We want an octocopter for filming in our catalogue, about 120 a year. The buyers are small film crews who now hire a helicopter or give up on the shot. One person flies and a second points the camera, each with their own radio, and they need a live picture on the ground. It carries a mirrorless camera of up to 0.7 kg with lens, on the usual 1/4-20 tripod thread. In a level hover, a level 16:9 shot with a 24 mm-equivalent lens must show no part of the aircraft, whichever way the camera faces. The camera must turn endlessly, look from straight down to 15° above the horizon, and hold the horizon while the aircraft leans 20°.

Take-off mass is 9.5 kg with camera. Keep it under 1.6 m across the spinning propellers, because crews launch from tight spots. I want 12 minutes of hover. Crews already own chargers for 22.2 V packs, so run on those. If one motor quits over a set, it has to come down under control. It should take a 3 g landing on flat ground. When it stands, the level camera rig must be at least 40 mm off the ground and still free to turn all the way round, so they can set up a shot before take-off. The rig should come off for transport in under five minutes with hex keys. Dry weather only.

Parts and assembly should stay under $6,000 without the camera. Materials, processes and suppliers are up to you, but at this volume I don't want a pile of tooling.

---

**What the shot and the landing ask for**

The view rule shapes the aircraft. In 16:9, a 24 mm-equivalent lens sees 23° above a level axis (atan 10.1/24), so nothing may hang lower than that around the camera. Yet the aircraft must stand taller than its camera rig.

My mass build-up gives about 9.9 kg plus 0.7 kg of wire, or 10.6 kg. That is over the target, so I size everything for 11.3 kg, to be safe if it grows: 13.9 N per rotor in hover, and 166 N per leg in a 3 g landing.

**Eight rotors in one flat ring**

The alternative is four arms with stacked pairs. At the 1.6 m limit these could swing 650 mm propellers. The lower ones, about 54 mm under the booms, would show at atan(285/686) = 22.6°, just inside the picture. A flat ring keeps every blade above the booms, at about 33°.

In a flat ring, 17 inch propellers with 21 mm between tips need 1.61 m. I take 15 inch on a 525 mm radius: 1,431 mm across, tips 21 mm apart.

At 11.3 kg the ideal hover power is 98 W a rotor. At 70% propeller efficiency that is 140 W, or 0.27 N m at about 5,000 rpm, against the motor's rated 0.45 N m. With motor and controller losses that makes about 65 A, or 59 A at the estimated 10.6 kg. Two 8 Ah packs, used to 80%, give 12.8/59 h = 13 minutes. Packs of 10 Ah would add two minutes, but also 0.5 kg.

Each motor has its own 40 A controller and its own feed, so a motor or controller that stops costs one rotor. I estimate 21 kg of lift at full power. With one rotor out, some of the others must throttle back to keep it level and stop it spinning, which leaves 5.66/8 of that, or about 15 kg.

**Hub and booms, where price and mass decide**

Carbon plate would be stiffer, but it costs more, and the $6,000 has to cover eight drives and a gimbal first. Plates are phenolic laminate, routed from 2 and 3 mm sheet without tooling. Booms are 18 x 0.8 mm carbon tube, at 33 g each. In 7075 a boom would weigh 58 g, or 0.2 kg more over eight, and the aircraft is too heavy already.

At full power a boom carries 26 N, 390 mm beyond its outer clamp: 10 N m over 178 mm³, or 56 MPa. Two plates 28 mm apart hold each boom in two milled clamps. A pin in a notch clocks the boom at its root.

The motor cups number 960 a year, enough to carry one injection mould in glass-filled nylon. The gimbal drives' covers, at one or two of a kind per aircraft, are sintered nylon instead.

**Packs beside the guard**

Packs under the hub would take the legs' and camera's room. One on each side, on bent aluminium trays, leaves the crown free for the satellite receiver, far from the power leads. The pack centres lie 123 mm out, almost over the guard's feet at 121 mm, so the packs bend the arches only lightly.

**Legs that leave the picture**

Fixed legs long enough to clear the rig would stand in side shots. These swing up 73°, and the raised skids then show no lower than about 27°.

A servo on the hinge itself would lose: a landing puts 166 N x 116 mm = 19 N m there, against a 3 N m peak. Instead a 21 mm crank pushes the leg through an 85 mm link. With the leg down, the crank lies 4° past centre against a stop. The link's 645 N passes 1.8 mm from the shaft's axis, so 1.2 N m presses the crank on to the stop and none turns the gears. A brass bush beside the crank takes most of the sideways push. Lifting a leg puts about 20 N in the link, so the 21 mm crank needs at most 0.42 N m of the servo's rated 1.5.

Each leg is a ladder of two routed rails and sixteen turned rungs. In the landing the rails bend at about 25 MPa beside the link. The skid rods are 6 x 1 mm tubes with rubber heels 3 mm proud. On flat ground the rods bend until their collars touch, which holds them to about 69 MPa.

**A rig that turns without a wire**

Camera and gimbal weigh about 3.2 kg. Geared servos would show their backlash in the picture, so each axis has a direct motor of 0.3 N m rated torque in two 6803 bearings:

- Pan: the turning mass sits about 3 mm off the axis, 0.09 N m per g sideways.
- Roll: 2.2 kg with the heaviest camera, balanced to 5 mm, needs 0.11 N m.
- Tilt: 1.4 kg balanced to 5 mm needs 0.07 N m.

The camera slides fore and aft in its dovetail and 10 mm each way along the bottom bar. Brass and steel on the far side of the yoke offset the tilt motor.

Endless pan means a slip ring or no wires. The rig gets its own 22.2 V pack, receiver and video transmitter, so nothing crosses the joint. That also makes it quick to remove: a bayonet pin holds it while two M4 screws go in.

Arms are 22 x 1 mm tubes. The tee that joins two of them is investment cast, since its crossing seats and ribs would waste much metal if milled from solid.

The rig hangs from a plate that rests on sixteen silicone balls, 2 N each. The plate's arms lie over two 10 mm rails, which catch it if the balls fail.

**Cables**

Motor phases run inside the booms. Pack leads are AWG6 with 150 A bullets, sized for 150 A in total at rated torque. The camera sensor's screened cable takes the far yoke arm, away from the tilt motor's phases.

**Assembly and service**

1. Screw boom sockets and rail hangers to the lower plate, then fit the power board and controllers.
2. Slide in the finished booms, plug in their leads and close the upper plate.
3. Hang the retract units and pin the legs.
4. Add avionics, guard and trays.
5. Push in the rails with the isolator, then fit the gimbal.
6. Fit packs and propellers last.

A servo draws out lengthwise, under a rail hanger's foot, with the hub shut. The front one needs the avionics pack taken off first.

**Check against the brief**

- Take-off mass 9.5 kg: missed, about 10.6 kg estimated. With 7075 booms and 10 Ah flight packs it would be 0.2 + 0.5 kg more. Release waits for the buyer's word on the 1.1 kg. Carbon crushes more easily than 7075, so the thin booms are first to be tested in their tightened clamps.
- Width: met, 1,431 mm.
- 22.2 V: met, for all four packs. The gimbal's pack and the small avionics pack would need a charger setting of their own at 11.1 V. At 22.2 V, 1.5 and 0.65 Ah hold the same 33 and 14 Wh as 3 and 1.3 Ah would at 11.1 V, in about the same mass and space, so the gimbal's pack still balances pan. A step-down on the gimbal's board makes its 12 V; at rated torque it gives off about 4 W under the roll cover, to be tested. The power board switches the avionics pack off while the flight packs feed, or it would drain in the air.
- 12 minutes: 13 calculated at 10.6 kg, to be tested. At 11.3 kg it would be 11.8, so the mass must not grow that far.
- One motor out: lift suffices on paper, about 15 kg against 10.6, to be tested.
- Clean picture: met in level hover, with 4° to spare at the skids. A sideways lean above 4° can show a skid, and a forward lean above 10° the front propellers.
- Camera 0.7 kg, 1/4-20 thread: met. Roll needs 0.11 of its motor's 0.3 N m with the heaviest camera, and the camera plate is slotted for a 1/4-20 screw.
- Camera angles: met. Pan is endless, roll 40° each way, tilt 120° down and 45° up. A 20° lean leaves 100° down and 25° up.
- Two operators and live picture: met on the aircraft, with two receivers and a video transmitter. The radios and screen on the ground are not part of this design, so a matching set must still be chosen, and the buyer asked whether the $6,000 covers it.
- 3 g landing: on flat ground the rung that the link pushes sees about 250 MPa, half of 7075's yield. That leaves out the notch at its sharp step beside the link, which needs a radius, and the link's eye a chamfer to clear it. About a fifth of the link's push reaches the servo's output bearing. To be tested. A stone under one skid end could bend its rods for good.
- Rig off the ground: met, about 47 mm when level. An unpowered gimbal has no brake, and at full roll only about 3 mm remains. The balls' sag in a landing must be worked out, and the roll stops moved closer or a catch added if it uses that up.
- Turning while standing: met on level ground, with 6 mm between the pan tube's end and the legs. That is thin for a rig on soft balls, so wind and sloping ground are to be tested.
- Removal in five minutes: two screws, to be timed.
- Dry weather: met; the gimbal drives have no weather seals.
- $6,000: not costed, and still to be priced. Laminate, aluminium tube, stock servos and one mould for the cups serve it; carbon booms and sixty rung screws work against it.
- Little tooling: met, with moulds for the motor cups and the rubber skid caps, a forming plug for the dome and wax patterns for the tee.

design.py (build123d, millimetres) builds the pieces and their assembly, and ends with product, the parts list, where each made piece names the folder of its shop programs. Its other words: bodies: what moves as one, the first standing still; joins: how the copies of a body hold; joints: a tree, each at 0 in the pose drawn; stops: copies that meet at the end of a range; loops: pins that close a linkage; order: each copy with the way it comes from, and how far; show: about six seconds of the product at work; yearly: how many are made in a year; spec: the ratings, loads, sizes and flows of such a product; drives: what moves each axis; tools: tool points with their payload; balances: it walks, flies, swims or balances; harnesses: wires and cables with their ends, holds and runs, cut to length. Part 1 of 4:

FILE: design.py
"""Cinematography octocopter with retracting ladder legs and a three-axis camera gimbal.

The nose points to -x. Heights are from the plane of the booms."""
from collections import defaultdict
from math import acos, atan2, cos, degrees, dist, radians, sin, sqrt, tan

from build123d import *


LAMINATE = "phenolic laminate"
TUBE_STOCK = "aluminium 7075-T6"
ALUMINIUM, HARD_ALUMINIUM, STAINLESS, BRASS = "aluminium 6061-T6", "aluminium 7075-T6", "stainless steel 303", "brass C360"
PIN_STEEL, PLATE_STEEL, CAST_ALUMINIUM = "stainless steel 420", "stainless steel 304", "aluminium A356"
SHEET, THICK_SHEET = 2, 3
TAB_PLAY = 0.15
CLEAR = {2: 2.2, 2.5: 2.7, 3: 3.2, 4: 4.3}
COVER_HOLE = 3.1  # M2.5 through a printed cover: ISO 273 coarse
EDGE_BREAK = 0.3  # on cut edges that a hand or a cable meets
PITCH = {2: 0.4, 2.5: 0.45, 3: 0.5, 4: 0.7}
THREAD_DEPTH, CAP_THREAD, PLATE_CLAMP_THREAD, SHOE_THREAD = 7, 8, 9, 10
SLIT, PRESS_NUT_HOLE = 2.5, 4.2
CLAMP_GAP = 0.3  # a clamp half stops this far short of its tube's centre
TUBE_PLAY, LEAD_IN = 0.04, 0.5  # of a clamp's bore
KEY_D, KEY_LENGTH, KEY_PLAY, KEY_PRESS = 2, 6, 0.05, 0.02  # a pin in a notch clocks and stops each tube
LOCK_SCREW_LENGTH, LOCK_SCREW_DOG = 4, 1  # its dog point enters a hole at the tube's other end
SANDWICH = 28  # between two plates that hold a clamped tube
HALF = SANDWICH / 2
SKIN = HALF + SHEET

# Hub and booms
MOTOR_R = 525
BOOM_ANGLES = [22.5 + 45 * k for k in range(8)]
BAY_ANGLES = [45 * k for k in range(8)]
BOOM_D, BOOM_WALL, BOOM_ROOT, BOOM_LENGTH = 18, 0.8, 58, 476
CLAMP_W, CLAMP_T, CLAMP_BOLT = 33, 8, 12.5
CLAMP_R = (64, 131.5)
HUB_R, LOBE_R, LOBE_W, HUB_WINDOW = 123, 149, 58, 50
TOP_R, SCALLOP_AT, SCALLOP_R, TOP_WINDOW = 141, 148, 38, 68
BRACKET_R, BRACKET_W, BRACKET_TAB = 145, 38, 16
MARKER_FROM, MARKER_LENGTH, MARKER_T, MARKER_ARC = 175, 278, 0.3, 130
ESC_R, ESC_SIZE, ESC_TIE_R, TIE_W, TIE_T = 91, (40, 23, 8), 83, 3.6, 1
POWER_BOARD_R, POWER_BOARD_HOLE_R, BOARD_SPACER, BOARD_T = 51, 44, 4, 1.6

# Motor pods
CUP_R, CUP_NOSE, CUP_NOSE_R, CUP_FLOOR, CUP_WALL, CUP_DRAFT = 25.6, 21, 13.6, -14, 1.6, 1
CUP_BOLT, CUP_COLLAR_D, CUP_COLLAR_X = 19.5, 22, 27
CUP_BOSS_D, CUP_BOSS_TOP, CUP_RIB, CRADLE_X, CRADLE_TOP, BOOM_STOP_TOP = 5.8, -8, 1.2, -12.5, -3, -7
MOTOR_PLATE_R, MOTOR_CLAMP_W, MOTOR_CLAMP_T, MOTOR_CLAMP_BAND, PINCH_BOLT = 24.2, 45, 11, 3, 13.5
MOTOR_CLAMP_TOP, COUNTERSINK_D = SKIN - THICK_SHEET, 6.8
MOTOR_D, MOTOR_H, MOTOR_BOLT_CIRCLE, MOTOR_LEAD_X = 42.5, 34.5, 25, 27
PROP_HUB_H, PROP_CAP_T, PROP_SCREW = 7, 2, 6
BLADE = [(7, 13, 4.6, 6), (22, 19, 3.6, 18), (45, 32, 3.2, 21), (70, 37, 3, 17), (100, 34, 2.6, 13),
         (135, 27, 2, 9.5), (165, 19, 1.5, 8), (182, 12, 1.1, 7), (190.5, 5, 0.8, 6.5)]  # radius, chord, thickness, angle
BLADE_ANGLES = [50, 0, 65, 60, 10, 20, 45, 50]  # each from its boom

# Guard, batteries and avionics
ARCH_CENTRE, ARCH_R, ARCH_W = (35, 13), 105, 14
ARCH_TRAY_ANGLES = (30, 52)
FOOT_BASE, FOOT_H, FOOT_LUG, FOOT_SCREW_Z = 8, 19, 6, 14
CROWN_R, CROWN_Z, CROWN_TAB_R, CROWN_TAB, CROWN_POST_R = 52, 118, 40, 10, 43
TRAY_SLOPE, TRAY_OUT, TRAY_T, TRAY_BEND_R, TRAY_LIP, TRAY_EAR = 56, 133, 1.5, 1.5, 28, 13
PACK_SIZE, PACK_LOW = (170, 58, 40), -20
STRAP_W, STRAP_T, PAD_T, XH_PITCH = 20, 1.5, 1, 2.5
DECK_R, DECK_MOUNT_R, DECK_MOUNT_H, DECK_HOLE, RADIO_LEAD_HOLE = 75, 48, 15, (-36, 0), (37, -13)
DECK_TOP = SKIN + DECK_MOUNT_H + SHEET
DOME_R, DOME_H, DOME_T, DOME_SCREW_R, DOME_PORT, DOME_PORT_Y = 66, 62, 1, 70.5, 12, 36
FLIGHT_CONTROLLER_SIZE, RECEIVER_SIZE = (44, 44, 15), (34, 32, 9)
GPS_D, GPS_H = 50, 13
RADIO_R, RADIO_SIZE = 346, (30, 19, 11)
LAMP_AT, LAMP_SIZE = (80, -66), (28, 18, 8)
NOSE_PACK_AT, NOSE_PACK_SIZE, NOSE_STRAP_Y, NOSE_SHELF_SCREW = (-91, 0), (26, 88, 22), 21, 52

# Legs: (y, z) of the raised leg on the +y side
HINGE, LEG_SWING, HINGE_LUG_R = (122, -66), 73, 10  # the lowered legs stand outside the gimbal's sweep and keep it off the ground
RAIL_ROOT, RAIL_ROOT_R = 83, 47
RAIL_UPPER, RAIL_LOWER = (234, -14.7, 985), (242, -45.1, 1200)  # crest y, crest z and radius of each edge
RUNG_D, RUNG_LENGTH, RUNG_INSET = 5, 60, 4.7
UPPER_RUNGS = (168, 225, 285, 348, 413, 479)
LOWER_RUNGS = (111, 150, 196, 255, 316, 378, 443, 508)
WEB_Y, WEB_Z, WEB_LENGTH, WEB_TAB, WEB_TAB_PITCH = 132, -39, 48, 10, 28
SKID_AT, SKID_ROD_D, SKID_ROD_PITCH, SKID_LENGTH, SKID_RUNG = (550, -76), 6, 10, 426, 15
COLLAR_LENGTH, COLLAR_R, SKID_CAP_LENGTH, SKID_CAP_END = 18, 4.6, 20, 2
SKID_CAP_R, SKID_CAP_BULB, SKID_CAP_HEEL = 4.3, 6, 3  # the heel stands this far below the collars
BARREL_D, HINGE_BUSH_D, HINGE_PIN_D, HINGE_BUSH_FLANGE, HINGE_FLANGE_D = 10, 8, 6, 1.8, 12
E_CLIP_GROOVE, E_CLIP_SLOT = 4, 0.75  # for DIN 6799 4

# Retract linkage
CHEEK_X, BLOCK_Y, BLOCK_SIDE, BLOCK_LENGTH, BLOCK_HOLE = 34, 100, 8, 18, 4
CHEEK_OUT, CHEEK_BOTTOM = CHEEK_X + THICK_SHEET, -52
SERVO_AT, SERVO_CASE, SERVO_OFFSET, SERVO_HOLES = (32, -33), (40, 20), 10, (48, 10)
SPLINE_D, SPLINE_ROOT, SPLINE_TEETH = 6, 5.4, 25
SPLINE_END, SPLINE_LENGTH = 12.8, 3.8  # from the servo's lugs
HORN_R, HORN_ANGLE, CRANK_R, LINK_LENGTH, OVER_CENTRE = 33, 134.5, 21, 85, 4
CROSS_SHAFT_D, CROSS_JOURNAL_D, CROSS_SHAFT_PLAY, CROSS_PIN_D = 10, 8, 0.4, 2
CRANK_X, CRANK_T, CRANK_W, CRANK_HUB, CRANK_SOCKET = 23, 9, 11, 16, 5
LINK_T, LINK_EYE, LINK_PLAY, LINK_RUNG_D, LINK_FLANGE_D, LINK_FLANGE_T = 3, 6, 0.1, 8, 9, 1
LINK_X = CRANK_X - LINK_PLAY - LINK_T
STOP_D, STOP_R, STOP_LENGTH = 8, 14, 8
CHEEK_PORT, GROMMET_HOLE = (-14, -29), 13

# Payload rails and isolator
RAIL_Y, RAIL_Z, RAIL_D, RAIL_LENGTH = 55, -73, 10, 188
HANGER_X, HANGER_T, HANGER_EYE = 73, 6, 14
HANGER_SCREWS, HANGER_FOOT, HANGER_POST = (31, 43), 4, (49.5, 56.5)  # a servo draws out under the foot
SADDLE_X, SADDLE_BOLT, SADDLE_T, SADDLE_W, SADDLE_H = 54, 8, 8, 22, 15
ISOLATOR_Z = RAIL_Z - SADDLE_H / 2
BALL_D, BALL_H, BALL_NECK, BALL_LIP = 20, 16, 9, 13
BALL_X, BALL_Y, BALL_PITCH, BALL_ROW, BALL_RIM = 60, 74, 21, 4, 8.5  # a row on each of four sides
COLUMN_D, COLUMN_BORE, COLUMN_ROOF = 44, 39, 6
PLUG_H, PLUG_COLLAR, PLUG_SCREW_Z, PLUG_BORE, PLUG_LEAD_IN = 20, 3, 12, 15, 4
BAYONET_TURN, BAYONET_ENTRY = 20, 5

# Gimbal
PAN_POSE, ROLL_POSE = 5, 5
ROLL_RANGE, TILT_RANGE = (-40, 40), (-45, 120)
PAN_TUBE_Z, ROLL_Z, DROP_X, TILT_X, YOKE_Y = -158, -339, 104, -66, 134
TUBE_D, TUBE_WALL, TUBE_START, ARM_TUBE_LENGTH, DROP_TUBE_LENGTH, YOKE_TUBE_LENGTH = 22, 1, 32, 130, 137, 122
TUBE_CLAMP_W, TUBE_CLAMP_T, TUBE_CLAMP_BOLT = 36, 6, 14.5
DRIVE_CLAMPS = (39, 62)
TEE_R, TEE_BOSS, TEE_TOP_RIBS, TEE_DROP_RIBS = 14.5, 8, (-18, -6, 6, 18), (-28, -42)
TEE_BOLT_PLACES = [(18, 15), (15.5, -15.5), (15, -42)]
TEE_CROSS_BOLT, TEE_CROSS_SEAT, TEE_PAD = (0, -35), 17.6, (10, 19)  # through the drop tube
BEAM_T, BEAM_TOP, BEAM_BOTTOM, BEAM_END, BEAM_BAY, BEAM_WEB = 15, 27, -21, 14, 50, 2
BEAM_EAR, BEAM_EAR_H, BEAM_EAR_ROUND = 17, 8, 0.8
POST_D, POST_X, POST_Y, POST_LENGTH = 12, 11.5, 96, 190
BAR_T, BAR_W, BOTTOM_BAR_Z, TOP_BAR_Z, POST_CAP_DEPTH = 12, 40, -76, 66, 9
CARRIER_H, CARRIER_CAP = 38, 13
LOOP_Y, LOOP_WIRE, LOOP_PITCH, LOOP_OUT, LOOP_SUNK, LOOP_BEND = 87.5, 1.5, 8, 8, 5, 2.5
CAMERA_X, CAMERA_Y, CAMERA_BASE, CAMERA_SHOE = 10, 0, -40, 50
CAMERA_PLATE_SIZE, CAMERA_PLATE_X, DOVETAIL = (80, 38, 6), 6, 4.5  # Arca-Swiss: 38 wide, flanks at 45 degrees
PLATE_CLAMP_LENGTH, PLATE_CLAMP_JAW, PLATE_CLAMP_SLIT, PLATE_CLAMP_SCREW, PLATE_LOCK_Z = 18, 3.5, 4.4, 9, -52
SIDE_SLIDE = 10  # each way, to balance the camera about the roll axis
TRIPOD_THREAD = 6.35  # 1/4-20 UNC
SENSOR_CASE, SENSOR_CASE_Y, SENSOR_EAR, SENSOR_LID_SCREW = (26, 46, 14), -20, 27, 19.5
SENSOR_BOARD, SENSOR_BOARD_SCREW, SENSOR_BOARD_Z = (20, 30), 12, 6
VIDEO_SIZE, VIDEO_Y = (42, 22, 12), 40
GIMBAL_PACK_SIZE, GIMBAL_PACK_X, GIMBAL_STRAP_Y, GIMBAL_STRAP_W, GIMBAL_PAD_T = (44, 105, 24), 73, 32, 16, 5  # behind the drop tube, it balances pan

# Gimbal drive, along its axis from the housing's front face
DRIVE_D, HOUSING_H, DRIVE_BOLT_R, DRIVE_PLATE_R, DRIVE_PLATE_HOLE = 60, 26, 27.5, 31, 46
BEARING = (17, 26, 5)  # 6803
IDLER_BEARING = (12, 21, 5)  # 6801
BEARING_Z, BEARING_PRESS, PRELOAD_GAP, LIP_D, SHOULDER_D = (1, 23), 0.01, 0.6, 23, 19.5
STATOR_D, STATOR_BORE, STATOR_Z, STATOR_H, WINDING = 50, 31, 9.5, 10, 3
ROTOR_D, ROTOR_BORE, ROTOR_Z, ROTOR_H = 30, 22, 9, 11
FLANGE_D, FLANGE_Z, FLANGE_BOLT_R, PILOT_D, PILOT_H = 40, -6, 14, 20, 1.5
SHAFT_BORE, SHAFT_END, NUT_D, NUT_HOLE_Z = 13, 34, 22, 31.8
MAGNET_D, MAGNET_H, MAGNET_PLAY, MAGNET_TOP, HOLDER_D, HOLDER_SPIGOT = 6, 2.5, 0.05, 35, 15, 4  # 65 mT at the sensor, 2.6 above it
STOP_PIN_R, STOP_PIN_D, STOP_PIN_LENGTH, STOP_GROOVE_W, STOP_GROOVE_DEPTH = 16.5, 3, 8, 4, 2.5
ROLL_PIN, TILT_PIN = 225, 0
STOP_GROOVES = [(pin + low - 2, pin + high + 2) for pin, (low, high) in ((ROLL_PIN, ROLL_RANGE), (TILT_PIN, TILT_RANGE))]
SHIELD_Z, BOARD_SCREW_R, LEAD_R, LEAD_ANGLE = 24.5, 19, 20, 120
ENCODER_R, GIMBAL_BOARD_R, BOARD_LIFT, THIN_BOARD = 22.5, 27, 10, 1
CAP_H, ROLL_COVER_H, ROLL_COVER_ROUND, COVER_WALL, COVER_FLANGE = 15, 27, 21, 1.5, 2
CAP_D, CAP_LEDGE, CAP_WINDOW, LID_SCREW_R, LID_BOSS_D, LID_BOSS_H = 50, 3, 36, 21, 5.4, 5
IDLER_D, IDLER_T, IDLER_BORE, WEIGHT_X, WEIGHT_W, AXLE_BORE = 27, 10, 18, 24, 15, 8

# Sockets and their pins
PACK_VOLTS, GIMBAL_VOLTS, ROTOR_AMPS, GIMBAL_AMPS = 22.2, 22.2, 18.8, 2.1  # at the drives' rated torque
PACK_LEAD_ANGLES, PACK_TIE_R, GIMBAL_LEAD_TIE = (45, -45), 74, (47.5, 11)
PACK_PADS, ESC_PADS = (20, 6.5, 5.4), (46.5, 2.7, 2.7)  # radius on the power board, half pitch, hole
GIMBAL_SOCKET_X, DRIVE_SOCKET, STATOR_SOCKET, SENSOR_SOCKET = 20.5, (16.6, 0), (-17, -3), (-5.5, 2)
ESC_SOCKET, CAMERA_SOCKET = (9, 0, ESC_SIZE[2] + 5.4), (-6, -52, 65)
NOSE_PACK_SOCKET, GIMBAL_PACK_SOCKET = (0, NOSE_PACK_SIZE[1] / 2, 14), (GIMBAL_PACK_SIZE[0] / 2, 10, GIMBAL_PACK_SIZE[2] / 2)
FORE, AFT, LEFT, RIGHT, UP, DOWN = (-1, 0, 0), (1, 0, 0), (0, -1, 0), (0, 1, 0), (0, 0, 1), (0, 0, -1)
CONTROLLER_SIDE = FLIGHT_CONTROLLER_SIZE[0] / 2
PORTS = {
    "Flight controller": {"power": ((-CONTROLLER_SIDE, 0, 9), FORE, RIGHT, 13), "receiver": ((CONTROLLER_SIDE, 11, 6), AFT, RIGHT, 3),
                          "radio": ((CONTROLLER_SIDE, RADIO_LEAD_HOLE[1], 6), AFT, RIGHT, 4), "gps": ((0, CONTROLLER_SIDE, 6), RIGHT, AFT, 6)},
    "Receiver": {"bus": ((RECEIVER_SIZE[0] / 2, 0, 4), AFT, RIGHT, 3)},
    "GPS puck": {"bus": ((0, GPS_D / 2, 3.5), RIGHT, AFT, 6)},
    "Telemetry radio": {"bus": ((-RADIO_SIZE[0] / 2, 0, 5), FORE, RIGHT, 4)},
    "Video transmitter": {"power": ((-VIDEO_SIZE[0] / 2, 0, 5), FORE, RIGHT, 2), "video": ((10, VIDEO_SIZE[1] / 2, 5), RIGHT, AFT, 2)},
}
PHASES = ["U", "V", "W"]
CONTROL_PINS = ["+5V", *[f"M{n}" for n in range(1, 9)], "RIGHT", "LEFT", "VSENSE", "GND"]
DRIVE_PINS = [*PHASES, "+3V3", "ANGLE", "GND"]
SENSOR_PINS = ["+3V3", "SCL", "SDA", "GND"]
RECEIVER_PINS = ["+5V", "SBUS", "GND"]
PAN_PINS = ["PAN_U", "PAN_V", "PAN_W", "+3V3", "PAN_ANGLE", "GND", *RECEIVER_PINS]
YOKE_PINS = ["TILT_U", "TILT_V", "TILT_W", "+3V3", "TILT_ANGLE", "GND", *SENSOR_PINS, "+12V_VIDEO", "GND"]


def polar(radius, angle, centre=(0, 0)):
    return (centre[0] + radius * cos(radians(angle)), centre[1] + radius * sin(radians(angle)))


def bearing_of(start, end):
    return degrees(atan2(end[1] - start[1], end[0] - start[0]))


def ring_of(radius, count, start=0):
    return [polar(radius, start + 360 * k / count) for k in range(count)]


def mirrored(x, y):
    return [(x, y), (-x, y), (-x, -y), (x, -y)]


def on_edge(edge, y, offset=0):
    """The point at y on a leg rail's edge, or on an arc that far outside it."""
    crest_y, crest_z, radius = edge
    return (y, crest_z - radius + sqrt((radius + offset) ** 2 - (y - crest_y) ** 2))


SKID_ANGLE = LEG_SWING - 90  # both rods meet the ground when the leg is down
RUNGS = [on_edge(RAIL_UPPER, y, -RUNG_INSET) for y in UPPER_RUNGS] + [on_edge(RAIL_LOWER, y, RUNG_INSET) for y in LOWER_RUNGS]
HORN = polar(HORN_R, HORN_ANGLE, HINGE)
HORN_REACH = dist(SERVO_AT, HORN)
CRANK_UP = bearing_of(SERVO_AT, HORN) - degrees(acos((HORN_REACH ** 2 + CRANK_R ** 2 - LINK_LENGTH ** 2) / (2 * HORN_REACH * CRANK_R)))
CRANK_DOWN = bearing_of(SERVO_AT, polar(HORN_R, HORN_ANGLE - LEG_SWING, HINGE)) + OVER_CENTRE
CRANK_SWING = round(CRANK_DOWN - CRANK_UP, 1)
CRANK_PIN = polar(CRANK_R, CRANK_UP, SERVO_AT)
SHAFT_BUSH_AT = (-SERVO_AT[0], SERVO_AT[1])  # in a cheek, for the other leg's crank; likewise the stop
STOP_AT = polar((CRANK_W + STOP_D) / 2, 90 - CRANK_DOWN, polar(STOP_R, 180 - CRANK_DOWN, SHAFT_BUSH_AT))
SERVO_SCREWS = [(x - SERVO_OFFSET, y) for x, y in mirrored(SERVO_HOLES[0] / 2, SERVO_HOLES[1] / 2)]
HEIGHT = round(POST_LENGTH / 2 * cos(radians(ROLL_POSE)) + (POST_Y + POST_D / 2) * sin(radians(ROLL_POSE)) - ROLL_Z, 1)

ARCH_HOLES = [polar(ARCH_R - ARCH_W / 2, angle, ARCH_CENTRE) for angle in ARCH_TRAY_ANGLES]
TRAY_SEAT = Rot(TRAY_SLOPE, 0, 0) * Pos(0, 0, TRAY_OUT)
ARCH_FROM_TRAY = Plane(TRAY_SEAT.inverse() * Rot(0, 0, BOOM_ANGLES[6]) * Plane.XZ.location)
EAR_NORMAL = -ARCH_FROM_TRAY.z_dir
EAR_SKEW = degrees(atan2(EAR_NORMAL.Y, EAR_NORMAL.X))
EAR_BEND = degrees(acos(EAR_NORMAL.Z))
EAR_START = (-EAR_NORMAL.Z * (TRAY_OUT - TRAY_BEND_R) - TRAY_BEND_R - TRAY_T - SHEET / 2) / sin(radians(EAR_BEND))
EAR_SPAN = (-27, 27)  # along the bend line
LIP_START, LIP_HALF = PACK_LOW + TRAY_BEND_R, 41
COLUMN_TOP = ISOLATOR_Z + BALL_H
PAN_FLANGE_Z = PAN_TUBE_Z + HALF - FLANGE_Z
COLUMN_H = COLUMN_TOP - PAN_FLANGE_Z - PLUG_COLLAR
BEAM_BACK = DROP_X - HALF + FLANGE_Z
CARRIER_T = YOKE_Y - HALF + FLANGE_Z - POST_Y - CLAMP_GAP
MOTOR_BOLTS = ring_of(MOTOR_BOLT_CIRCLE / 2, 4, 45)
BOOM_KEY, BOOM_LOCK = CLAMP_R[0] - BOOM_ROOT, MOTOR_R - BOOM_ROOT  # along each tube from its keyed end
TUBE_KEY = DRIVE_CLAMPS[0] - TUBE_START
DROP_LOCK, YOKE_LOCK = PAN_TUBE_Z + TEE_CROSS_BOLT[1] - ROLL_Z - TUBE_START, BEAM_BACK - BEAM_T / 2 - TILT_X - TUBE_START

ON = (Align.CENTER, Align.CENTER, Align.MIN)
UNDER = (Align.CENTER, Align.CENTER, Align.MAX)
CUT = Mode.SUBTRACT


def half_section(points):
    """The face that revolves about Z into a round piece, from (diameter, z) corners."""
    return Face(Wire.make_polygon([(d / 2, 0, z) for d, z in points]))


def groove_section(outside, root, z, width=2):
    """The face that revolves about Z into a groove with broken edges."""
    lip, end = outside - 2 * EDGE_BREAK, z + width
    return half_section([(root, z), (lip, z), (outside, z - EDGE_BREAK), (outside, end + EDGE_BREAK), (lip, end), (root, end)])


def rim_corners(diameter, start, end):
    """The corners of a turned rim with both edges broken."""
    face = diameter - 2 * EDGE_BREAK
    return [(face, start), (diameter, start + EDGE_BREAK), (diameter, end - EDGE_BREAK), (face, end)]


def holes(points, diameter):
    """Round holes in the sketch being drawn."""
    with Locations(*points):
        Circle(diameter / 2, mode=CUT)


def tapped(mouths, size, depth):
    """Blind threads under the given planes, with the tap drill running on by five pitches."""
    with Locations(*mouths):
        Cylinder(size / 2, depth, align=UNDER, mode=CUT)
        Cylinder((size - PITCH[size]) / 2, depth + 5 * PITCH[size], align=UNDER, mode=CUT)


def mouth(point, outward):
    return Plane(origin=point, z_dir=outward).location


def spline_outline():
    """The 25-tooth spline of a standard servo."""
    return [polar((SPLINE_ROOT if k % 2 else SPLINE_D) / 2, 180 * k / SPLINE_TEETH) for k in range(2 * SPLINE_TEETH)]


def tube(outside, inside, length):
    with BuildPart() as part:
        with BuildSketch():
            Circle(outside / 2)
            Circle(inside / 2, mode=CUT)
        extrude(amount=length)
    return part.part


def key_notch(key_at):
    """Open to the end of a tube that lies along x; its floor stops on the key pin."""
    with BuildSketch() as notch:
        SlotCenterPoint((key_at / 2 - 1, 0), (key_at, 0), KEY_D + KEY_PLAY)
    return notch.face()


def keyed_tube(outside, wall, length, key_at, lock=None):
    """A tube with a notch on its +y side; `lock` is the place, direction and diameter of a cross hole."""
    blank, notch = tube(outside, outside - 2 * wall, length), key_notch(key_at)
    with BuildPart() as part:
        add(blank)
        with BuildSketch(Plane.ZX):
            add(notch)
        extrude(amount=outside, mode=CUT)
        if lock:
            at, along, diameter = lock
            with Locations(mouth((0, 0, at), along)):
                Hole(diameter / 2)
    return part.part


def standoff(diameter, length, thread_depth):
    """A rod tapped M3 at both ends, or right through if it is short."""
    with BuildPart() as part:
        Cylinder(diameter / 2, length, align=ON)
        chamfer(part.edges().filter_by(GeomType.CIRCLE), 0.2)
        if thread_depth:
            tapped([mouth((0, 0, length), (0, 0, 1)), mouth((0, 0, 0), (0, 0, -1))], 3, thread_depth)
        else:
            Hole(3 / 2)
    return part.part


def grommet(bore, hole, thickness, lip, lip_t):
    """Lines a hole in a wall that stands on z = 0."""
    half = [(bore, -lip_t), (hole + 2 * lip, -lip_t), (hole + 2 * lip, 0), (hole, 0)]
    with BuildPart() as part:
        revolve(half_section([*half, *[(d, thickness - z) for d, z in reversed(half)]]))
    return part.part


def collar_face(tube_d, width, height=SANDWICH):
    with BuildSketch() as face:
        RectangleRounded(width, height, 0.5)
        Circle((tube_d + TUBE_PLAY) / 2, mode=CUT)
    return face.face()


def slit_collar(face, thickness, drillings):
    """A one-piece tube clamp, slit on its +x side: the tube runs along Z. Each drilling is x and its diameter above and below the slit."""
    with BuildPart() as part:
        extrude(face, amount=thickness / 2, both=True)
        chamfer([edge for edge in part.edges() if edge.is_closed], LEAD_IN)
        Box(SANDWICH, SLIT, thickness, align=(Align.MIN, Align.CENTER, Align.CENTER), mode=CUT)
        for x, *diameters in drillings:
            with Locations(mouth((x, 0, 0), (0, 1, 0))):
                for diameter, side in zip(diameters, (ON, UNDER)):
                    if diameter:
                        Cylinder(diameter / 2, HALF, align=side, mode=CUT)
    return part.part


KEY_HOLE = (0, KEY_D - KEY_PRESS, None)


def sockets(table):
    """Recesses for JST GH plugs in the part being built, each from its mouth, way out, row and number of pins."""
    for at, out, row, pins in table.values():
        with Locations(Plane(origin=at, x_dir=row, z_dir=out)):
            Box(1.25 * pins + 1.5, 4.4, 6.4, mode=CUT)


# ---------------------------------------------------------------- hub and booms

def clamp_bolts(radius):
    return [polar(side, angle + 90, polar(radius, angle)) for angle in BOOM_ANGLES for side in (-CLAMP_BOLT, CLAMP_BOLT)]


POWER_BOARD_HOLES = ring_of(POWER_BOARD_HOLE_R, 4, BOOM_ANGLES[0])
BLOCK_SCREWS = mirrored(CHEEK_OUT + BLOCK_SIDE / 2, BLOCK_Y + BLOCK_HOLE)
HANGER_HOLES = [point for y in HANGER_SCREWS for point in mirrored(HANGER_X, y)]


def make_lower_hub_plate():
    with BuildPart() as part:
        with BuildSketch() as outline:
            Circle(HUB_R)
            with PolarLocations(LOBE_R - 20, 8, BOOM_ANGLES[0]):
                RectangleRounded(40, LOBE_W, 7)
            fillet([v for v in outline.vertices() if abs(v.center().length - HUB_R) < 0.01 and abs(v.Y) > 1], 6)
            Circle(HUB_WINDOW / 2, mode=CUT)
            holes(clamp_bolts(CLAMP_R[0]) + clamp_bolts(CLAMP_R[1]), CLEAR[3])
            holes(POWER_BOARD_HOLES + HANGER_HOLES + BLOCK_SCREWS, PRESS_NUT_HOLE)
            with PolarLocations(BRACKET_R, 8, BOOM_ANGLES[0]):
                SlotCenterToCenter(BRACKET_TAB, SHEET + TAB_PLAY, rotation=90, mode=CUT)
            with PolarLocations(ESC_R, 8):
                SlotOverall(28, 12, mode=CUT)  # cools the speed controller
            with PolarLocations(ESC_TIE_R, 8):
                with GridLocations(0, ESC_SIZE[1] + TIE_T, 1, 2):
                    SlotCenterToCenter(TIE_W, 2.4, mode=CUT)
            with Locations(NOSE_PACK_AT):
                holes(ring_of(NOSE_SHELF_SCREW, 2, 90), PRESS_NUT_HOLE)
        extrude(amount=SHEET)
    return part.part


def make_upper_hub_plate():
    with BuildPart() as part:
        with BuildSketch() as outline:
            Circle(TOP_R)
            holes(ring_of(SCALLOP_AT, 8), 2 * SCALLOP_R)
            fillet(outline.vertices(), 4)
            Circle(TOP_WINDOW / 2, mode=CUT)
            holes(ring_of(ESC_R, 8), 24)
            with PolarLocations(PACK_TIE_R, 4, 45):
                with GridLocations(0, 16, 1, 2):
                    SlotCenterToCenter(TIE_W, 2.4, mode=CUT)  # for the battery leads' ties
            holes(clamp_bolts(CLAMP_R[0]) + clamp_bolts(CLAMP_R[1]) + ring_of(DECK_MOUNT_R, 4), CLEAR[3])
        extrude(amount=SHEET)
    return part.part


def make_boom():
    return keyed_tube(BOOM_D, BOOM_WALL, BOOM_LENGTH, BOOM_KEY, (BOOM_LOCK, RIGHT, KEY_D + KEY_PLAY))


def make_boom_clamp():
    """Half of a split clamp: the boom runs along Z, the back lies at y = HALF."""
    with BuildPart() as part:
        with BuildSketch():
            with Locations((0, (HALF + CLAMP_GAP) / 2)):
                RectangleRounded(CLAMP_W, HALF - CLAMP_GAP, 0.5)
            Circle(BOOM_D / 2, mode=CUT)
        extrude(amount=CLAMP_T / 2, both=True)
        with Locations(*[mouth((x, HALF, 0), (0, 1, 0)) for x in (-CLAMP_BOLT, CLAMP_BOLT)]):
            Hole(CLEAR[3] / 2)
    return part.part


def make_boom_socket():
    return slit_collar(collar_face(BOOM_D, CLAMP_W), CLAMP_T, [(-CLAMP_BOLT, CLEAR[3], 3), KEY_HOLE, (CLAMP_BOLT, CLEAR[3], 3)])


def make_speed_controller():
    length, _, height = ESC_SIZE
    housing = case(ESC_SIZE, 2)
    with BuildPart() as part:
        add(housing)
        with Locations((-length / 4 - 1, 0, height)):
            with GridLocations(0, 3.5, 1, 5):
                Box(13, 1.5, 3, mode=CUT)  # cooling fins
        with Locations((ESC_SOCKET[0], 0, height)):
            Box(9.5, 21.2, 2 * (ESC_SOCKET[2] - height), align=(Align.MIN, Align.CENTER, Align.MIN))
        with Locations(ESC_SOCKET):
            Box(17, 19.3, 8.3, mode=CUT)  # MR60 socket
    return part.part


def make_boom_bracket():
    with BuildPart() as part:
        with BuildSketch():
            RectangleRounded(BRACKET_W, SANDWICH, 3)
            with Locations((0, -HALF)):
                Rectangle(BRACKET_TAB, 2 * SHEET)
            holes([(side * (BRACKET_TAB / 2 + 1), -HALF) for side in (-1, 1)], 2)  # cutter reliefs
            Circle(BOOM_D / 2 + 0.05, mode=CUT)
        extrude(amount=SHEET)
    return part.part


def make_nose_marker():
    with BuildPart() as part:
        with BuildSketch(Plane.YZ):
            Circle(BOOM_D / 2 + MARKER_T)
            Circle(BOOM_D / 2, mode=CUT)
            Polygon((0, 0), polar(2 * BOOM_D, -90 - MARKER_ARC / 2), polar(2 * BOOM_D, -90 + MARKER_ARC / 2), align=None, mode=Mode.INTERSECT)
        extrude(amount=MARKER_LENGTH)
    return part.part


def make_power_board():
    with BuildPart() as part:
        with BuildSketch():
            Circle(POWER_BOARD_R)
            holes(POWER_BOARD_HOLES, CLEAR[3])
            for angles, (radius, apart, hole) in ((PACK_LEAD_ANGLES, PACK_PADS), (BAY_ANGLES, ESC_PADS)):
                holes([polar(side, angle + 90, polar(radius, angle)) for angle in angles for side in (-apart, apart)], hole)
        extrude(amount=BOARD_T)
    return part.part


# ---------------------------------------------------------------- motor pods

def cup_body(inset=0):
    """The cup's drafted outside, or the room that lies `inset` within it."""
    slope = tan(radians(CUP_DRAFT))
    height = SKIN - CUP_FLOOR - inset
    with BuildPart() as part:
        for x, radius in ((0, CUP_R - inset), (CUP_NOSE, CUP_NOSE_R - inset)):
            with Locations((x, 0, CUP_FLOOR + inset)):
                Cone(radius, radius + slope * height, height, rotation=(0, 0, 180 if x else 0), align=ON)
        fillet([e for e in part.edges() if e.bounding_box().size.Z > height / 2], 10 + inset)
        fillet(part.faces().sort_by(Axis.Z)[0].edges(), 2.4 - inset)
    return part.part


def cup_room():
    """The inside of the cup, less the boom's cradle and end stop and the two screw bosses."""
    floor = CUP_FLOOR + CUP_WALL
    room = cup_body(CUP_WALL)
    with BuildPart() as ribs:
        for x, top in ((CRADLE_X, CRADLE_TOP), (BOOM_LENGTH - BOOM_LOCK + CUP_RIB / 2, BOOM_STOP_TOP)):
            with BuildSketch(Plane.XY.offset(floor - 0.5)):
                with Locations((x, 0)):
                    Rectangle(CUP_RIB, 2 * CUP_R)
            extrude(amount=top - floor + 0.5, taper=CUP_DRAFT)
        with BuildSketch(Plane.XY.offset(floor - 0.5)):
            with GridLocations(0, CUP_R + CUP_BOLT, 1, 2):
                Rectangle(CUP_RIB, CUP_R - CUP_BOLT)
        extrude(amount=CUP_BOSS_TOP - floor + 0.5, taper=CUP_DRAFT)
        with Locations((0, CUP_BOLT, CUP_BOSS_TOP), (0, -CUP_BOLT, CUP_BOSS_TOP)):
            Cone(CUP_BOSS_D / 2 + 0.1, CUP_BOSS_D / 2, CUP_BOSS_TOP - floor + 0.5, align=UNDER)
        Cylinder(BOOM_D / 2, CUP_R, rotation=(0, 90, 0), align=UNDER, mode=CUT)
    return room - ribs.part


def cup_outside():
    """The cup with the collar where the boom enters."""
    body = cup_body()
    with BuildPart() as part:
        add(body)
        with Locations(mouth((-CUP_COLLAR_X, 0, 0), AFT)):
            Cone(CUP_COLLAR_D / 2, CUP_COLLAR_D / 2 + 0.2, 6, align=ON)
    return part.part


CUP_SCREWS = ring_of(CUP_BOLT, 2, 90)
CUP_KEY_HOLES = [(0, 0), (0, PINCH_BOLT)]  # drains, through which a key reaches the lock and pinch screws


def make_motor_cup():
    outside, room = cup_outside(), cup_room()
    with BuildPart() as part:
        add(outside)
        add(room, mode=CUT)
        with BuildSketch(Plane.YZ.offset(-CUP_COLLAR_X)):
            Circle(BOOM_D / 2 + 0.1)
        extrude(amount=8, mode=CUT)
        with Locations(*CUP_SCREWS, *CUP_KEY_HOLES):
            Hole(CLEAR[3] / 2)
    return part.part


def motor_clamp_face():
    with BuildSketch() as face:
        with Locations((0, CUP_BOSS_TOP)):
            RectangleRounded(MOTOR_CLAMP_W, MOTOR_CLAMP_TOP - CUP_BOSS_TOP, 0.5, align=(Align.CENTER, Align.MIN))
        Circle(BOOM_D / 2 + MOTOR_CLAMP_BAND)
        fillet([v for v in face.vertices() if abs(v.X) < BOOM_D], 4.2)
        Circle((BOOM_D + TUBE_PLAY) / 2, mode=CUT)
    return face.face()


def make_motor_clamp():
    """The pinch screw, at 1.2 N m, loads band and jaw with under 120 MPa; the outer threads take the motor plate and the cup."""
    return slit_collar(motor_clamp_face(), MOTOR_CLAMP_T, [(-CUP_BOLT, 3, 3), (0, None, 3), (PINCH_BOLT, 3, CLEAR[3]), (CUP_BOLT, 3, 3)])


def make_motor_plate():
    with BuildPart() as part:
        with BuildSketch():
            Circle(MOTOR_PLATE_R)
            Circle(5, mode=CUT)
            holes([(MOTOR_LEAD_X + 2, 0)], 16)
            holes(MOTOR_BOLTS, CLEAR[3])  # 3515 motor foot: four M3 on a 25 circle
        extrude(amount=THICK_SHEET)
        with Locations(*[(*p, THICK_SHEET) for p in CUP_SCREWS]):
            CounterSinkHole(CLEAR[3] / 2, COUNTERSINK_D / 2, counter_sink_angle=90)  # ISO 10642, flush under the motor
    return part.part


def make_motor_stator():
    with BuildPart() as part:
        revolve(half_section([(10, 0), (MOTOR_D - 2, 0), (MOTOR_D, 1), (MOTOR_D, 8.5), (MOTOR_D - 3, 8.5), (MOTOR_D - 3, 7), (13, 7), (13, 28),
                              (4.04, 28), (4.04, 24), (7, 24), (7, 7), (4.04, 7), (4.04, 3), (10, 3)]))
        with Locations(*MOTOR_BOLTS):
            Cylinder(3 / 2, 6, align=ON, mode=CUT)
        with Locations((MOTOR_LEAD_X - 2, 0, 0.5)):
            Box(10, 13, 4, align=ON)
        with BuildSketch(Plane.XY.offset(12)):
            Circle(35 / 2)
            with PolarLocations(14, 12):
                Rectangle(9, 1.6, mode=CUT)
            Circle(6, mode=CUT)
        extrude(amount=15)
    return part.part


def make_motor_bell():
    with BuildPart() as part:
        revolve(half_section([(0, 2), (7, 2), (7, 2.9), (4, 2.9), (4, 28.1), (6, 28.1), (6, 29), (MOTOR_D - 3, 29), (MOTOR_D - 3, 11), (MOTOR_D, 11),
                              (MOTOR_D, 29.5), (MOTOR_D - 4, 31.5), (22, 33), (20, MOTOR_H), (4, MOTOR_H), (4, MOTOR_H + 6), (0, MOTOR_H + 6)]))
        with Locations((0, 0, 12)):
            with PolarLocations(19, 14):
                Box(2.2, 6.5, 15, align=ON)
        with Locations((0, 0, 28)):
            with PolarLocations(14.8, 5):
                Cylinder(3, 6, align=ON, mode=CUT)
        with Locations((0, PROP_SCREW, MOTOR_H), (0, -PROP_SCREW, MOTOR_H)):
            Cylinder(3 / 2, 6, align=UNDER, mode=CUT)
    return part.part


def propeller(hand):
    """15 x 5.5 inch; hand 1 lifts when it turns anticlockwise seen from above."""
    with BuildPart() as blade:
        for radius, chord, thickness, angle in BLADE:
            with BuildSketch(Plane(origin=(radius, 0, PROP_HUB_H / 2), x_dir=(0, *polar(1, hand * angle)), z_dir=(1, 0, 0))):
                with BuildLine():
                    foil = [(-0.55, 0.06), (-0.2, 0.42), (0.15, 0.55), (0.38, 0.33), (0.45, -0.05), (0.36, -0.38), (0.1, -0.42), (-0.2, -0.3), (-0.55, -0.16)]
                    skin = Spline(*[(hand * u * chord, v * thickness) for u, v in foil])
                    Line(skin @ 1, skin @ 0)
                make_face()
        loft()
    with BuildPart() as part:
        Cylinder(11, PROP_HUB_H, align=ON)
        with PolarLocations(0, 2):
            add(blade.part)
        Hole(4.05 / 2)
        with Locations(*ring_of(PROP_SCREW, 2, 90)):
            Hole(CLEAR[3] / 2)
    return part.part


def make_propeller_ccw():
    return propeller(1)


def make_propeller_cw():
    return propeller(-1)


def make_propeller_cap():
    with BuildPart() as part:
        with BuildSketch():
            Circle(10)
            Circle(2, mode=CUT)
            holes(ring_of(PROP_SCREW, 2, 90), CLEAR[3])
        extrude(amount=PROP_CAP_T)
    return part.part


# ---------------------------------------------------------------- guard, batteries and avionics

def make_arch():
    foot_z, under_crown = SKIN + FOOT_BASE, CROWN_Z - ARCH_W
    tip = CROWN_TAB_R - CROWN_TAB
    with BuildPart() as part:
        with BuildSketch():
            with Locations(ARCH_CENTRE):
                Circle(ARCH_R)
                Circle(ARCH_R - ARCH_W, mode=CUT)
            with Locations((CROWN_R + 2, foot_z)):
                Rectangle(ARCH_R, ARCH_R, align=Align.MIN, mode=Mode.INTERSECT)
            with Locations((tip, under_crown)):
                Rectangle(CROWN_R + 2 - tip, ARCH_W, align=Align.MIN)
            with Locations((CROWN_TAB_R, CROWN_Z - ARCH_W / 2)):
                Rectangle(CROWN_TAB, ARCH_W + 2 * SHEET)
                holes(mirrored(CROWN_TAB / 2 + 1, ARCH_W / 2), 2)  # cutter reliefs
            holes(ARCH_HOLES + [(CLAMP_R[1], SKIN + FOOT_SCREW_Z)], CLEAR[3])
        extrude(amount=SHEET)
    return part.part


def make_arch_foot():
    with BuildPart() as part:
        with BuildSketch():
            Rectangle(CLAMP_W, FOOT_BASE, align=(Align.CENTER, Align.MIN))
            Polygon((SHEET / 2, 0), (SHEET / 2 + FOOT_LUG, 0), (SHEET / 2 + FOOT_LUG, FOOT_H), (SHEET / 2, FOOT_H), align=None)
            holes([(SHEET / 2, FOOT_BASE + 1.8)], 3.6)  # relief for the arch's corner
        extrude(amount=CLAMP_T / 2, both=True)
        fillet(part.edges().filter_by(Axis.Z).sort_by_distance((SHEET / 2 + FOOT_LUG, FOOT_BASE, 0))[0], 2)
        with Locations(*[mouth((x, 0, 0), (0, -1, 0)) for x in (-CLAMP_BOLT, CLAMP_BOLT)], mouth((0, FOOT_SCREW_Z, 0), (-1, 0, 0))):
            Hole(3 / 2)
    return part.part


def make_crown_plate():
    with BuildPart() as part:
        with BuildSketch():
            Circle(CROWN_R)
            Circle(10, mode=CUT)
            with PolarLocations(CROWN_TAB_R, 8, BOOM_ANGLES[0]):
                SlotCenterToCenter(CROWN_TAB, SHEET + TAB_PLAY, mode=CUT)
            holes(ring_of(CROWN_POST_R, 4, 45), CLEAR[3])
        extrude(amount=SHEET)
    return part.part


def make_crown_post():
    return standoff(RUNG_D, ARCH_W, 0)


def ear_line(offset=0):
    """The two ends of the line where the tray's floor ends and its +x ear begins, or of one further out."""
    return [polar(along, EAR_SKEW + 90, polar(EAR_START + offset, EAR_SKEW)) for along in EAR_SPAN]


def tray_floor():
    low, high = ear_line()
    side = [(low[0], LIP_START), low, high, (high[0] - 2, PACK_LOW + PACK_SIZE[1])]
    return side + [(-x, y) for x, y in reversed(side)]


def make_battery_tray():
    with BuildPart() as ear:
        across = Plane(origin=(*ear_line()[1], -TRAY_BEND_R), x_dir=(*polar(1, EAR_SKEW), 0), z_dir=(*polar(1, EAR_SKEW - 90), 0))
        with BuildSketch(across):
            inner, outer, end = TRAY_BEND_R, TRAY_BEND_R + TRAY_T, 90 - EAR_BEND
            with BuildLine():
                CenterArc((0, 0), inner, end, EAR_BEND)
                CenterArc((0, 0), outer, end, EAR_BEND)
                Line((0, inner), (0, outer))
                Polyline(polar(inner, end), polar(TRAY_EAR, -EAR_BEND, polar(inner, end)), polar(TRAY_EAR, -EAR_BEND, polar(outer, end)), polar(outer, end))
            make_face()
        extrude(amount=EAR_SPAN[1] - EAR_SPAN[0])
        with BuildSketch(ARCH_FROM_TRAY):
            with Locations(*ARCH_HOLES):
                Circle(3.4 / 2)
        extrude(amount=SHEET + TRAY_T, mode=CUT)
    with BuildPart() as part:
        with BuildSketch():
            Polygon(*tray_floor(), align=None)
        extrude(amount=TRAY_T)
        add(ear.part)
        mirror(ear.part, Plane.YZ)
        with BuildSketch(Plane.XZ.offset(-LIP_START)):
            Rectangle(2 * LIP_HALF, TRAY_T, align=(Align.CENTER, Align.MIN))
        revolve(axis=Axis((0, LIP_START, TRAY_T + TRAY_BEND_R), (-1, 0, 0)), revolution_arc=90)
        with BuildSketch(Plane.XZ.offset(-PACK_LOW)) as lip:
            with Locations((0, TRAY_T + TRAY_BEND_R)):
                Rectangle(2 * LIP_HALF, TRAY_LIP, align=(Align.CENTER, Align.MIN))
            fillet(lip.vertices().group_by(Axis.Y)[-1], 12)
        extrude(amount=TRAY_T)
    return part.part


def balance_lead(cells, length):
    """A pack's own charging lead, along z, with its JST XH plug."""
    with BuildPart() as part:
        with GridLocations(XH_PITCH, 0, cells + 1, 1):
            Cylinder(0.8, length, align=ON)
        with Locations((0, 0, length)):
            Box(XH_PITCH * cells + 3.2, 4, 7.5, align=ON)
    return part.part


def make_flight_pack():
    length, width, height = PACK_SIZE
    charging = Plane(origin=(length / 2, -14, 9), x_dir=RIGHT, z_dir=AFT) * balance_lead(6, 12)
    with BuildPart() as part:
        with BuildSketch(Plane.YZ):
            with Locations((0, height / 2)):
                Rectangle(width - 3, height)
                with GridLocations(0, height / 6, 1, 6):
                    RectangleRounded(width, height / 6, 1.4)
        extrude(amount=length / 2 - 3, both=True)
        with Locations((-length / 2 + 1.5, 0, 0), (length / 2 - 1.5, 0, 0)):
            Box(3, width, height, align=ON)
        add(charging)
    return part.part


def make_pack_pad():
    with BuildPart() as part:
        with BuildSketch(Plane.YZ):
            Rectangle(PACK_SIZE[1] - 2, PAD_T, align=Align.MIN)
            Rectangle(PAD_T, 19, align=Align.MIN)
        extrude(amount=LIP_HALF - 1, both=True)
    return part.part


def band(width, height, thickness, breadth):
    """A strap or tie drawn tight round a block of that width and height, with its buckle on the -x side."""
    with BuildPart() as part:
        with BuildSketch():
            RectangleRounded(width + 2 * thickness, height + 2 * thickness, thickness)
            with Locations((-width / 2 - 2 * thickness, height / 2 - 5 * thickness)):
                RectangleRounded(3 * thickness, 4 * thickness, thickness / 2)
            Rectangle(width, height, mode=CUT)
        extrude(amount=breadth / 2, both=True)
    return part.part


def strap(width, height, breadth, tail, tail_angle):
    """A hook-and-loop strap with its free end standing off."""
    loop = band(width, height, STRAP_T, breadth)
    with BuildPart() as part:
        add(loop)
        with BuildSketch():
            with Locations((-width / 2, height / 2)):
                Rectangle(tail, STRAP_T, rotation=tail_angle, align=Align.MIN)
        extrude(amount=breadth / 2, both=True)
    return part.part


def make_pack_strap():
    return strap(PACK_SIZE[1] + TRAY_T + PAD_T, PACK_SIZE[2] + TRAY_T + PAD_T, STRAP_W, 58, 14)


def make_pack_shelf():
    with BuildPart() as part:
        with BuildSketch():
            RectangleRounded(NOSE_PACK_SIZE[0], 2 * NOSE_SHELF_SCREW + 10, 8)
            holes(ring_of(NOSE_SHELF_SCREW, 2, 90), CLEAR[3])
        extrude(amount=SHEET)
    return part.part


def make_avionics_pack():
    housing = case(NOSE_PACK_SIZE, 5)
    with BuildPart() as part:
        add(housing)
        with Locations(NOSE_PACK_SOCKET):
            Box(7.8, 12, 6, mode=CUT)  # JST XH socket
    return part.part


def make_deck():
    with BuildPart() as part:
        with BuildSketch():
            Circle(DECK_R)
            with Locations(DECK_HOLE):
                SlotOverall(44, 14, rotation=90, mode=CUT)
            holes(ring_of(DECK_MOUNT_R, 4), CLEAR[3])
            holes(ring_of(DOME_SCREW_R, 4), PRESS_NUT_HOLE)
            holes([RADIO_LEAD_HOLE], GROMMET_HOLE)
        extrude(amount=SHEET)
    return part.part


def dome_form(lift, radius, below):
    """The dome's inner (lift 0) or outer (lift DOME_T) face, as a solid on a round base."""
    with BuildPart() as part:
        with BuildSketch(Plane.XZ) as section:
            with Locations((0, DOME_H - DOME_R)):
                Circle(DOME_R - DOME_T + lift)
            Rectangle(radius, 2 * DOME_R, align=Align.MIN, mode=Mode.INTERSECT)
            with Locations((0, -below)):
                Rectangle(radius, below + lift, align=Align.MIN)
            fillet(section.vertices().sort_by_distance((DOME_R, lift, 0))[0], 2.5 - lift)
        revolve()
    return part.part


def make_dome():
    outside, inside = dome_form(DOME_T, DECK_R, 1), dome_form(0, DECK_R + 1, 2)
    with BuildPart() as part:
        add(outside)
        add(inside, mode=CUT)
        with Locations((0, DOME_PORT_Y)):
            Hole(DOME_PORT / 2)
        with Locations(*ring_of(DOME_SCREW_R, 4)):
            Hole(CLEAR[3] / 2)
    return part.part


def case(size, corner=3, ports=None):
    """The housing of a bought electronic unit."""
    with BuildPart() as part:
        with BuildSketch():
            RectangleRounded(size[0], size[1], corner)
        extrude(amount=size[2])
        chamfer(part.edges().group_by(Axis.Z)[-1], 0.8)
        sockets(ports or {})
    return part.part


def make_gps_puck():
    with BuildPart() as part:
        Cylinder(GPS_D / 2, GPS_H, align=ON)
        fillet(part.edges().sort_by(Axis.Z)[-1], 7)
        sockets(PORTS["GPS puck"])
    return part.part


def make_lamp():
    length, width, height = LAMP_SIZE
    with BuildPart() as part:
        Box(length, width, height / 2, align=ON)
        Box(length - 4, width - 5, height, align=ON)
        fillet(part.edges().group_by(Axis.Z)[-1], 3)
    return part.part


def make_radio_tie():
    width, depth = RADIO_SIZE[1], BOOM_D / 2 + RADIO_SIZE[2]
    with BuildPart() as part:
        with BuildSketch():
            for grow, mode in ((TIE_T, Mode.ADD), (0, CUT)):
                Circle(BOOM_D / 2 + grow, mode=mode)
                Polygon((-width / 2 - grow, -depth - grow), (width / 2 + grow, -depth - grow), (width / 2 + grow, -BOOM_D / 2), (BOOM_D / 2 + grow, 0),
                        (-BOOM_D / 2 - grow, 0), (-width / 2 - grow, -BOOM_D / 2), align=None, mode=mode)
        extrude(amount=TIE_W / 2, both=True)
    return part.part


def make_deck_mount():
    with BuildPart() as part:
        Cylinder(4, DECK_MOUNT_H, align=ON)
        with Locations((0, 0, 0), (0, 0, DECK_MOUNT_H)):
            Cylinder(3 / 2, 10, mode=CUT)
    return part.part

# ---------------------------------------------------------------- legs and their linkage

def make_leg_rail():
    upper_end, lower_end = SKID_AT[0] - 5, SKID_AT[0] - 11
    with BuildSketch() as spare:  # the root is rounded about the hinge, so that it swings clear of the hub
        with Locations(HINGE):
            Rectangle(2 * RAIL_ROOT_R, 2 * RAIL_ROOT_R, align=(Align.MAX, Align.MIN))
            Circle(RAIL_ROOT_R, mode=CUT)
    with BuildPart() as part:
        with BuildSketch() as outline:
            with BuildLine():
                upper = ThreePointArc(*[on_edge(RAIL_UPPER, y) for y in (RAIL_ROOT, RAIL_UPPER[0], upper_end)])
                lower = ThreePointArc(*[on_edge(RAIL_LOWER, y) for y in (RAIL_ROOT, RAIL_LOWER[0], lower_end)])
                Line(upper @ 1, lower @ 1)
                Line(upper @ 0, lower @ 0)
            make_face()
            add(spare.sketch, mode=CUT)
            with Locations(HINGE):
                Circle(HINGE_LUG_R)
            inner, outer = [polar(HINGE_LUG_R, angle, HINGE) for angle in (225, -45)]
            Polygon(inner, outer, polar(4 * HINGE_LUG_R, 45, outer), polar(4 * HINGE_LUG_R, 135, inner), align=None)
            fillet([v for v in outline.vertices() if v.X < HINGE[0] + RAIL_ROOT_R and HINGE[1] + 1 < v.Y < HORN[1]], 4.4)
            fillet(outline.vertices().sort_by(Axis.X)[-2:], 2)
            holes(RUNGS + [polar(-SKID_RUNG, SKID_ANGLE, SKID_AT)], CLEAR[3])
            holes([HORN], LINK_EYE)
            holes([HINGE], HINGE_BUSH_D + 0.1)
            with Locations((WEB_Y, WEB_Z)):
                with GridLocations(WEB_TAB_PITCH, 0, 2, 1):
                    SlotCenterToCenter(WEB_TAB, SHEET + TAB_PLAY, mode=CUT)
        extrude(amount=SHEET)
    return part.part


def make_leg_web():
    with BuildPart() as part:
        with BuildSketch():
            RectangleRounded(RUNG_LENGTH - TAB_PLAY, WEB_LENGTH, 1)
            with GridLocations(0, WEB_TAB_PITCH, 1, 2):
                Rectangle(RUNG_LENGTH + 2 * SHEET, WEB_TAB)
                holes(mirrored((RUNG_LENGTH - TAB_PLAY) / 2, WEB_TAB / 2 + 1), 2)  # cutter reliefs
        extrude(amount=SHEET)
    return part.part


def make_rung():
    return standoff(RUNG_D, RUNG_LENGTH, THREAD_DEPTH)


LINK_JOURNAL = RUNG_LENGTH / 2 - LINK_X + LINK_PLAY
LINK_SPACER = RUNG_LENGTH / 2 - CRANK_X
LINK_BUSH = LINK_T + 2 * LINK_PLAY + CRANK_SOCKET
CROSS_SHAFT_START = SPLINE_END - SPLINE_LENGTH - CHEEK_OUT + CROSS_SHAFT_PLAY
SPLINE_SOCKET, SPLINE_DRILLED = 5, 10


def make_link_rung():
    """Its plain ends are bonded through both rails, which bear 47 MPa in a 3 g landing."""
    pin, start, end = LINK_EYE - 0.05, -SHEET, RUNG_LENGTH + SHEET
    with BuildPart() as part:
        revolve(half_section([(0, start), (pin - 0.4, start), (pin, start + 0.2), (pin, LINK_JOURNAL), (LINK_RUNG_D, LINK_JOURNAL),
                              (LINK_RUNG_D, RUNG_LENGTH), (pin, RUNG_LENGTH), (pin, end - 0.2), (pin - 0.4, end), (0, end)]))
    return part.part


def make_link_spacer():
    return tube(9, LINK_EYE + 0.1, LINK_SPACER)


def make_link():
    with BuildPart() as part:
        with BuildSketch() as outline:
            Rectangle(LINK_LENGTH, 6, align=(Align.MIN, Align.CENTER))
            with Locations((0, 0), (LINK_LENGTH, 0)):
                Circle(5.1)
            fillet([v for v in outline.vertices() if abs(v.Y) > 1], 4)
            holes([(0, 0), (LINK_LENGTH, 0)], LINK_EYE)
        extrude(amount=LINK_T)
    return part.part


def make_link_bush():
    """The crank pin: it passes the link's eye and seats in the crank's socket, so that its screw only keeps it in."""
    pin = LINK_EYE - 0.03
    with BuildPart() as part:
        revolve(half_section([(3.1, -LINK_FLANGE_T), (LINK_FLANGE_D, -LINK_FLANGE_T), (LINK_FLANGE_D, 0), (pin, 0), (pin, LINK_BUSH - 0.3),
                              (pin - 0.6, LINK_BUSH), (3.1, LINK_BUSH)]))
    return part.part


def make_cross_shaft():
    """Runs from the servo's spline to a bush in the other cheek, beside the crank: the bush takes the landing load, not the servo."""
    start, shoulder, end, journal = CROSS_SHAFT_START, CRANK_X + CRANK_T, CHEEK_OUT + 1, CROSS_JOURNAL_D - 0.05
    with BuildPart() as part:
        revolve(half_section([(0, start), (CROSS_SHAFT_D, start), (CROSS_SHAFT_D, shoulder - 0.3), (CROSS_SHAFT_D - 0.6, shoulder), (journal, shoulder),
                              (journal, end - 0.5), (journal - 1, end), (0, end)]))
        with BuildSketch(Plane.XY.offset(start)):
            Polygon(*spline_outline(), align=None)
        extrude(amount=SPLINE_SOCKET, mode=CUT)
        with Locations((0, 0, start)):
            Cylinder((SPLINE_ROOT - 0.05) / 2, SPLINE_DRILLED, align=ON, mode=CUT)
        with Locations(mouth((0, 0, CRANK_X + CRANK_T / 2), RIGHT)):
            Hole(CROSS_PIN_D / 2)
    return part.part


def make_shaft_bush():
    seat = CROSS_SHAFT_D - 0.05
    with BuildPart() as part:
        revolve(half_section([(CROSS_JOURNAL_D, -HINGE_BUSH_FLANGE), (14, -HINGE_BUSH_FLANGE), (14, 0), (seat, 0), (seat, 3.5), (seat - 0.6, 3.8),
                              (CROSS_JOURNAL_D, 3.8)]))
    return part.part


def make_crank():
    with BuildPart() as part:
        with BuildSketch() as outline:
            SlotCenterPoint((CRANK_R / 2, 0), (CRANK_R, 0), CRANK_W)
            Circle(CRANK_HUB / 2)
            fillet([v for v in outline.vertices() if 0 < v.X < CRANK_HUB / 2], 3)
            Circle(CROSS_SHAFT_D / 2, mode=CUT)
            holes([(CRANK_R, 0)], 3)
        extrude(amount=CRANK_T)
        with Locations((CRANK_R, 0)):
            Cylinder(LINK_EYE / 2, CRANK_SOCKET, align=ON, mode=CUT)
        with Locations(mouth((0, 0, CRANK_T / 2), RIGHT)):
            Hole(CROSS_PIN_D / 2)
    return part.part


def make_crank_stop():
    return standoff(STOP_D, STOP_LENGTH, 0)


def make_hinge_barrel():
    with BuildPart() as part:
        Cylinder(BARREL_D / 2, RUNG_LENGTH, align=ON)
        Hole(HINGE_BUSH_D / 2)
    return part.part


def make_hinge_bush():
    seat, bore = HINGE_BUSH_D + 0.03, HINGE_PIN_D
    with BuildPart() as part:
        revolve(half_section([(bore, -HINGE_BUSH_FLANGE), (HINGE_FLANGE_D, -HINGE_BUSH_FLANGE), (HINGE_FLANGE_D, 0), (seat, 0), (seat, 8.5),
                              (seat - 0.5, 9), (bore, 9)]))
    return part.part


CLIP_X = CHEEK_OUT + 0.1


def make_hinge_pin():
    with BuildPart() as part:
        Cylinder((HINGE_PIN_D - 0.04) / 2, 2 * (CLIP_X + 2.4))
        chamfer(part.edges().filter_by(GeomType.CIRCLE), 0.3)
        for start in (CLIP_X, -CLIP_X - E_CLIP_SLOT):
            end = start + E_CLIP_SLOT
            revolve(half_section([(E_CLIP_GROOVE, start), (HINGE_PIN_D, start), (HINGE_PIN_D, end), (E_CLIP_GROOVE, end)]), mode=CUT)
    return part.part


def make_cheek():
    with BuildPart() as part:
        with BuildSketch() as outline:
            end, toe = HINGE[0] + HINGE_LUG_R, HINGE[1] - HINGE_LUG_R
            half = [(BLOCK_Y - 10, CHEEK_BOTTOM), (HINGE[0] - 6, toe), (end, toe), (end, CHEEK_BOTTOM), (BLOCK_Y + 14, -SKIN)]
            Polygon(*half, *[(-y, z) for y, z in reversed(half)], align=None)
            fillet([v for v in outline.vertices() if v.Y < -SKIN - 1], 9)
            holes([(side * clamp_bolts(CLAMP_R[0])[2][1], -SKIN) for side in (-1, 1)], 9)
            with Locations(SERVO_AT):
                holes(SERVO_SCREWS, PRESS_NUT_HOLE)
                with Locations((-SERVO_OFFSET, 0)):
                    RectangleRounded(SERVO_CASE[0] + 0.4, SERVO_CASE[1] + 0.4, 1.2, mode=CUT)
            holes([SHAFT_BUSH_AT], CROSS_SHAFT_D)
            holes([CHEEK_PORT], GROMMET_HOLE)
            holes([(-HINGE[0], HINGE[1]), HINGE], HINGE_PIN_D)
            holes([STOP_AT] + [(side * (BLOCK_Y - BLOCK_HOLE), -SKIN - BLOCK_SIDE / 2) for side in (-1, 1)], CLEAR[3])
        extrude(amount=THICK_SHEET)
    return part.part


def make_cheek_block():
    with BuildPart() as part:
        Box(BLOCK_SIDE, BLOCK_LENGTH, BLOCK_SIDE)
        with Locations((0, BLOCK_HOLE)):
            Hole(CLEAR[3] / 2)
        with Locations(mouth((0, -BLOCK_HOLE, 0), (1, 0, 0))):
            Hole(3 / 2)
    return part.part
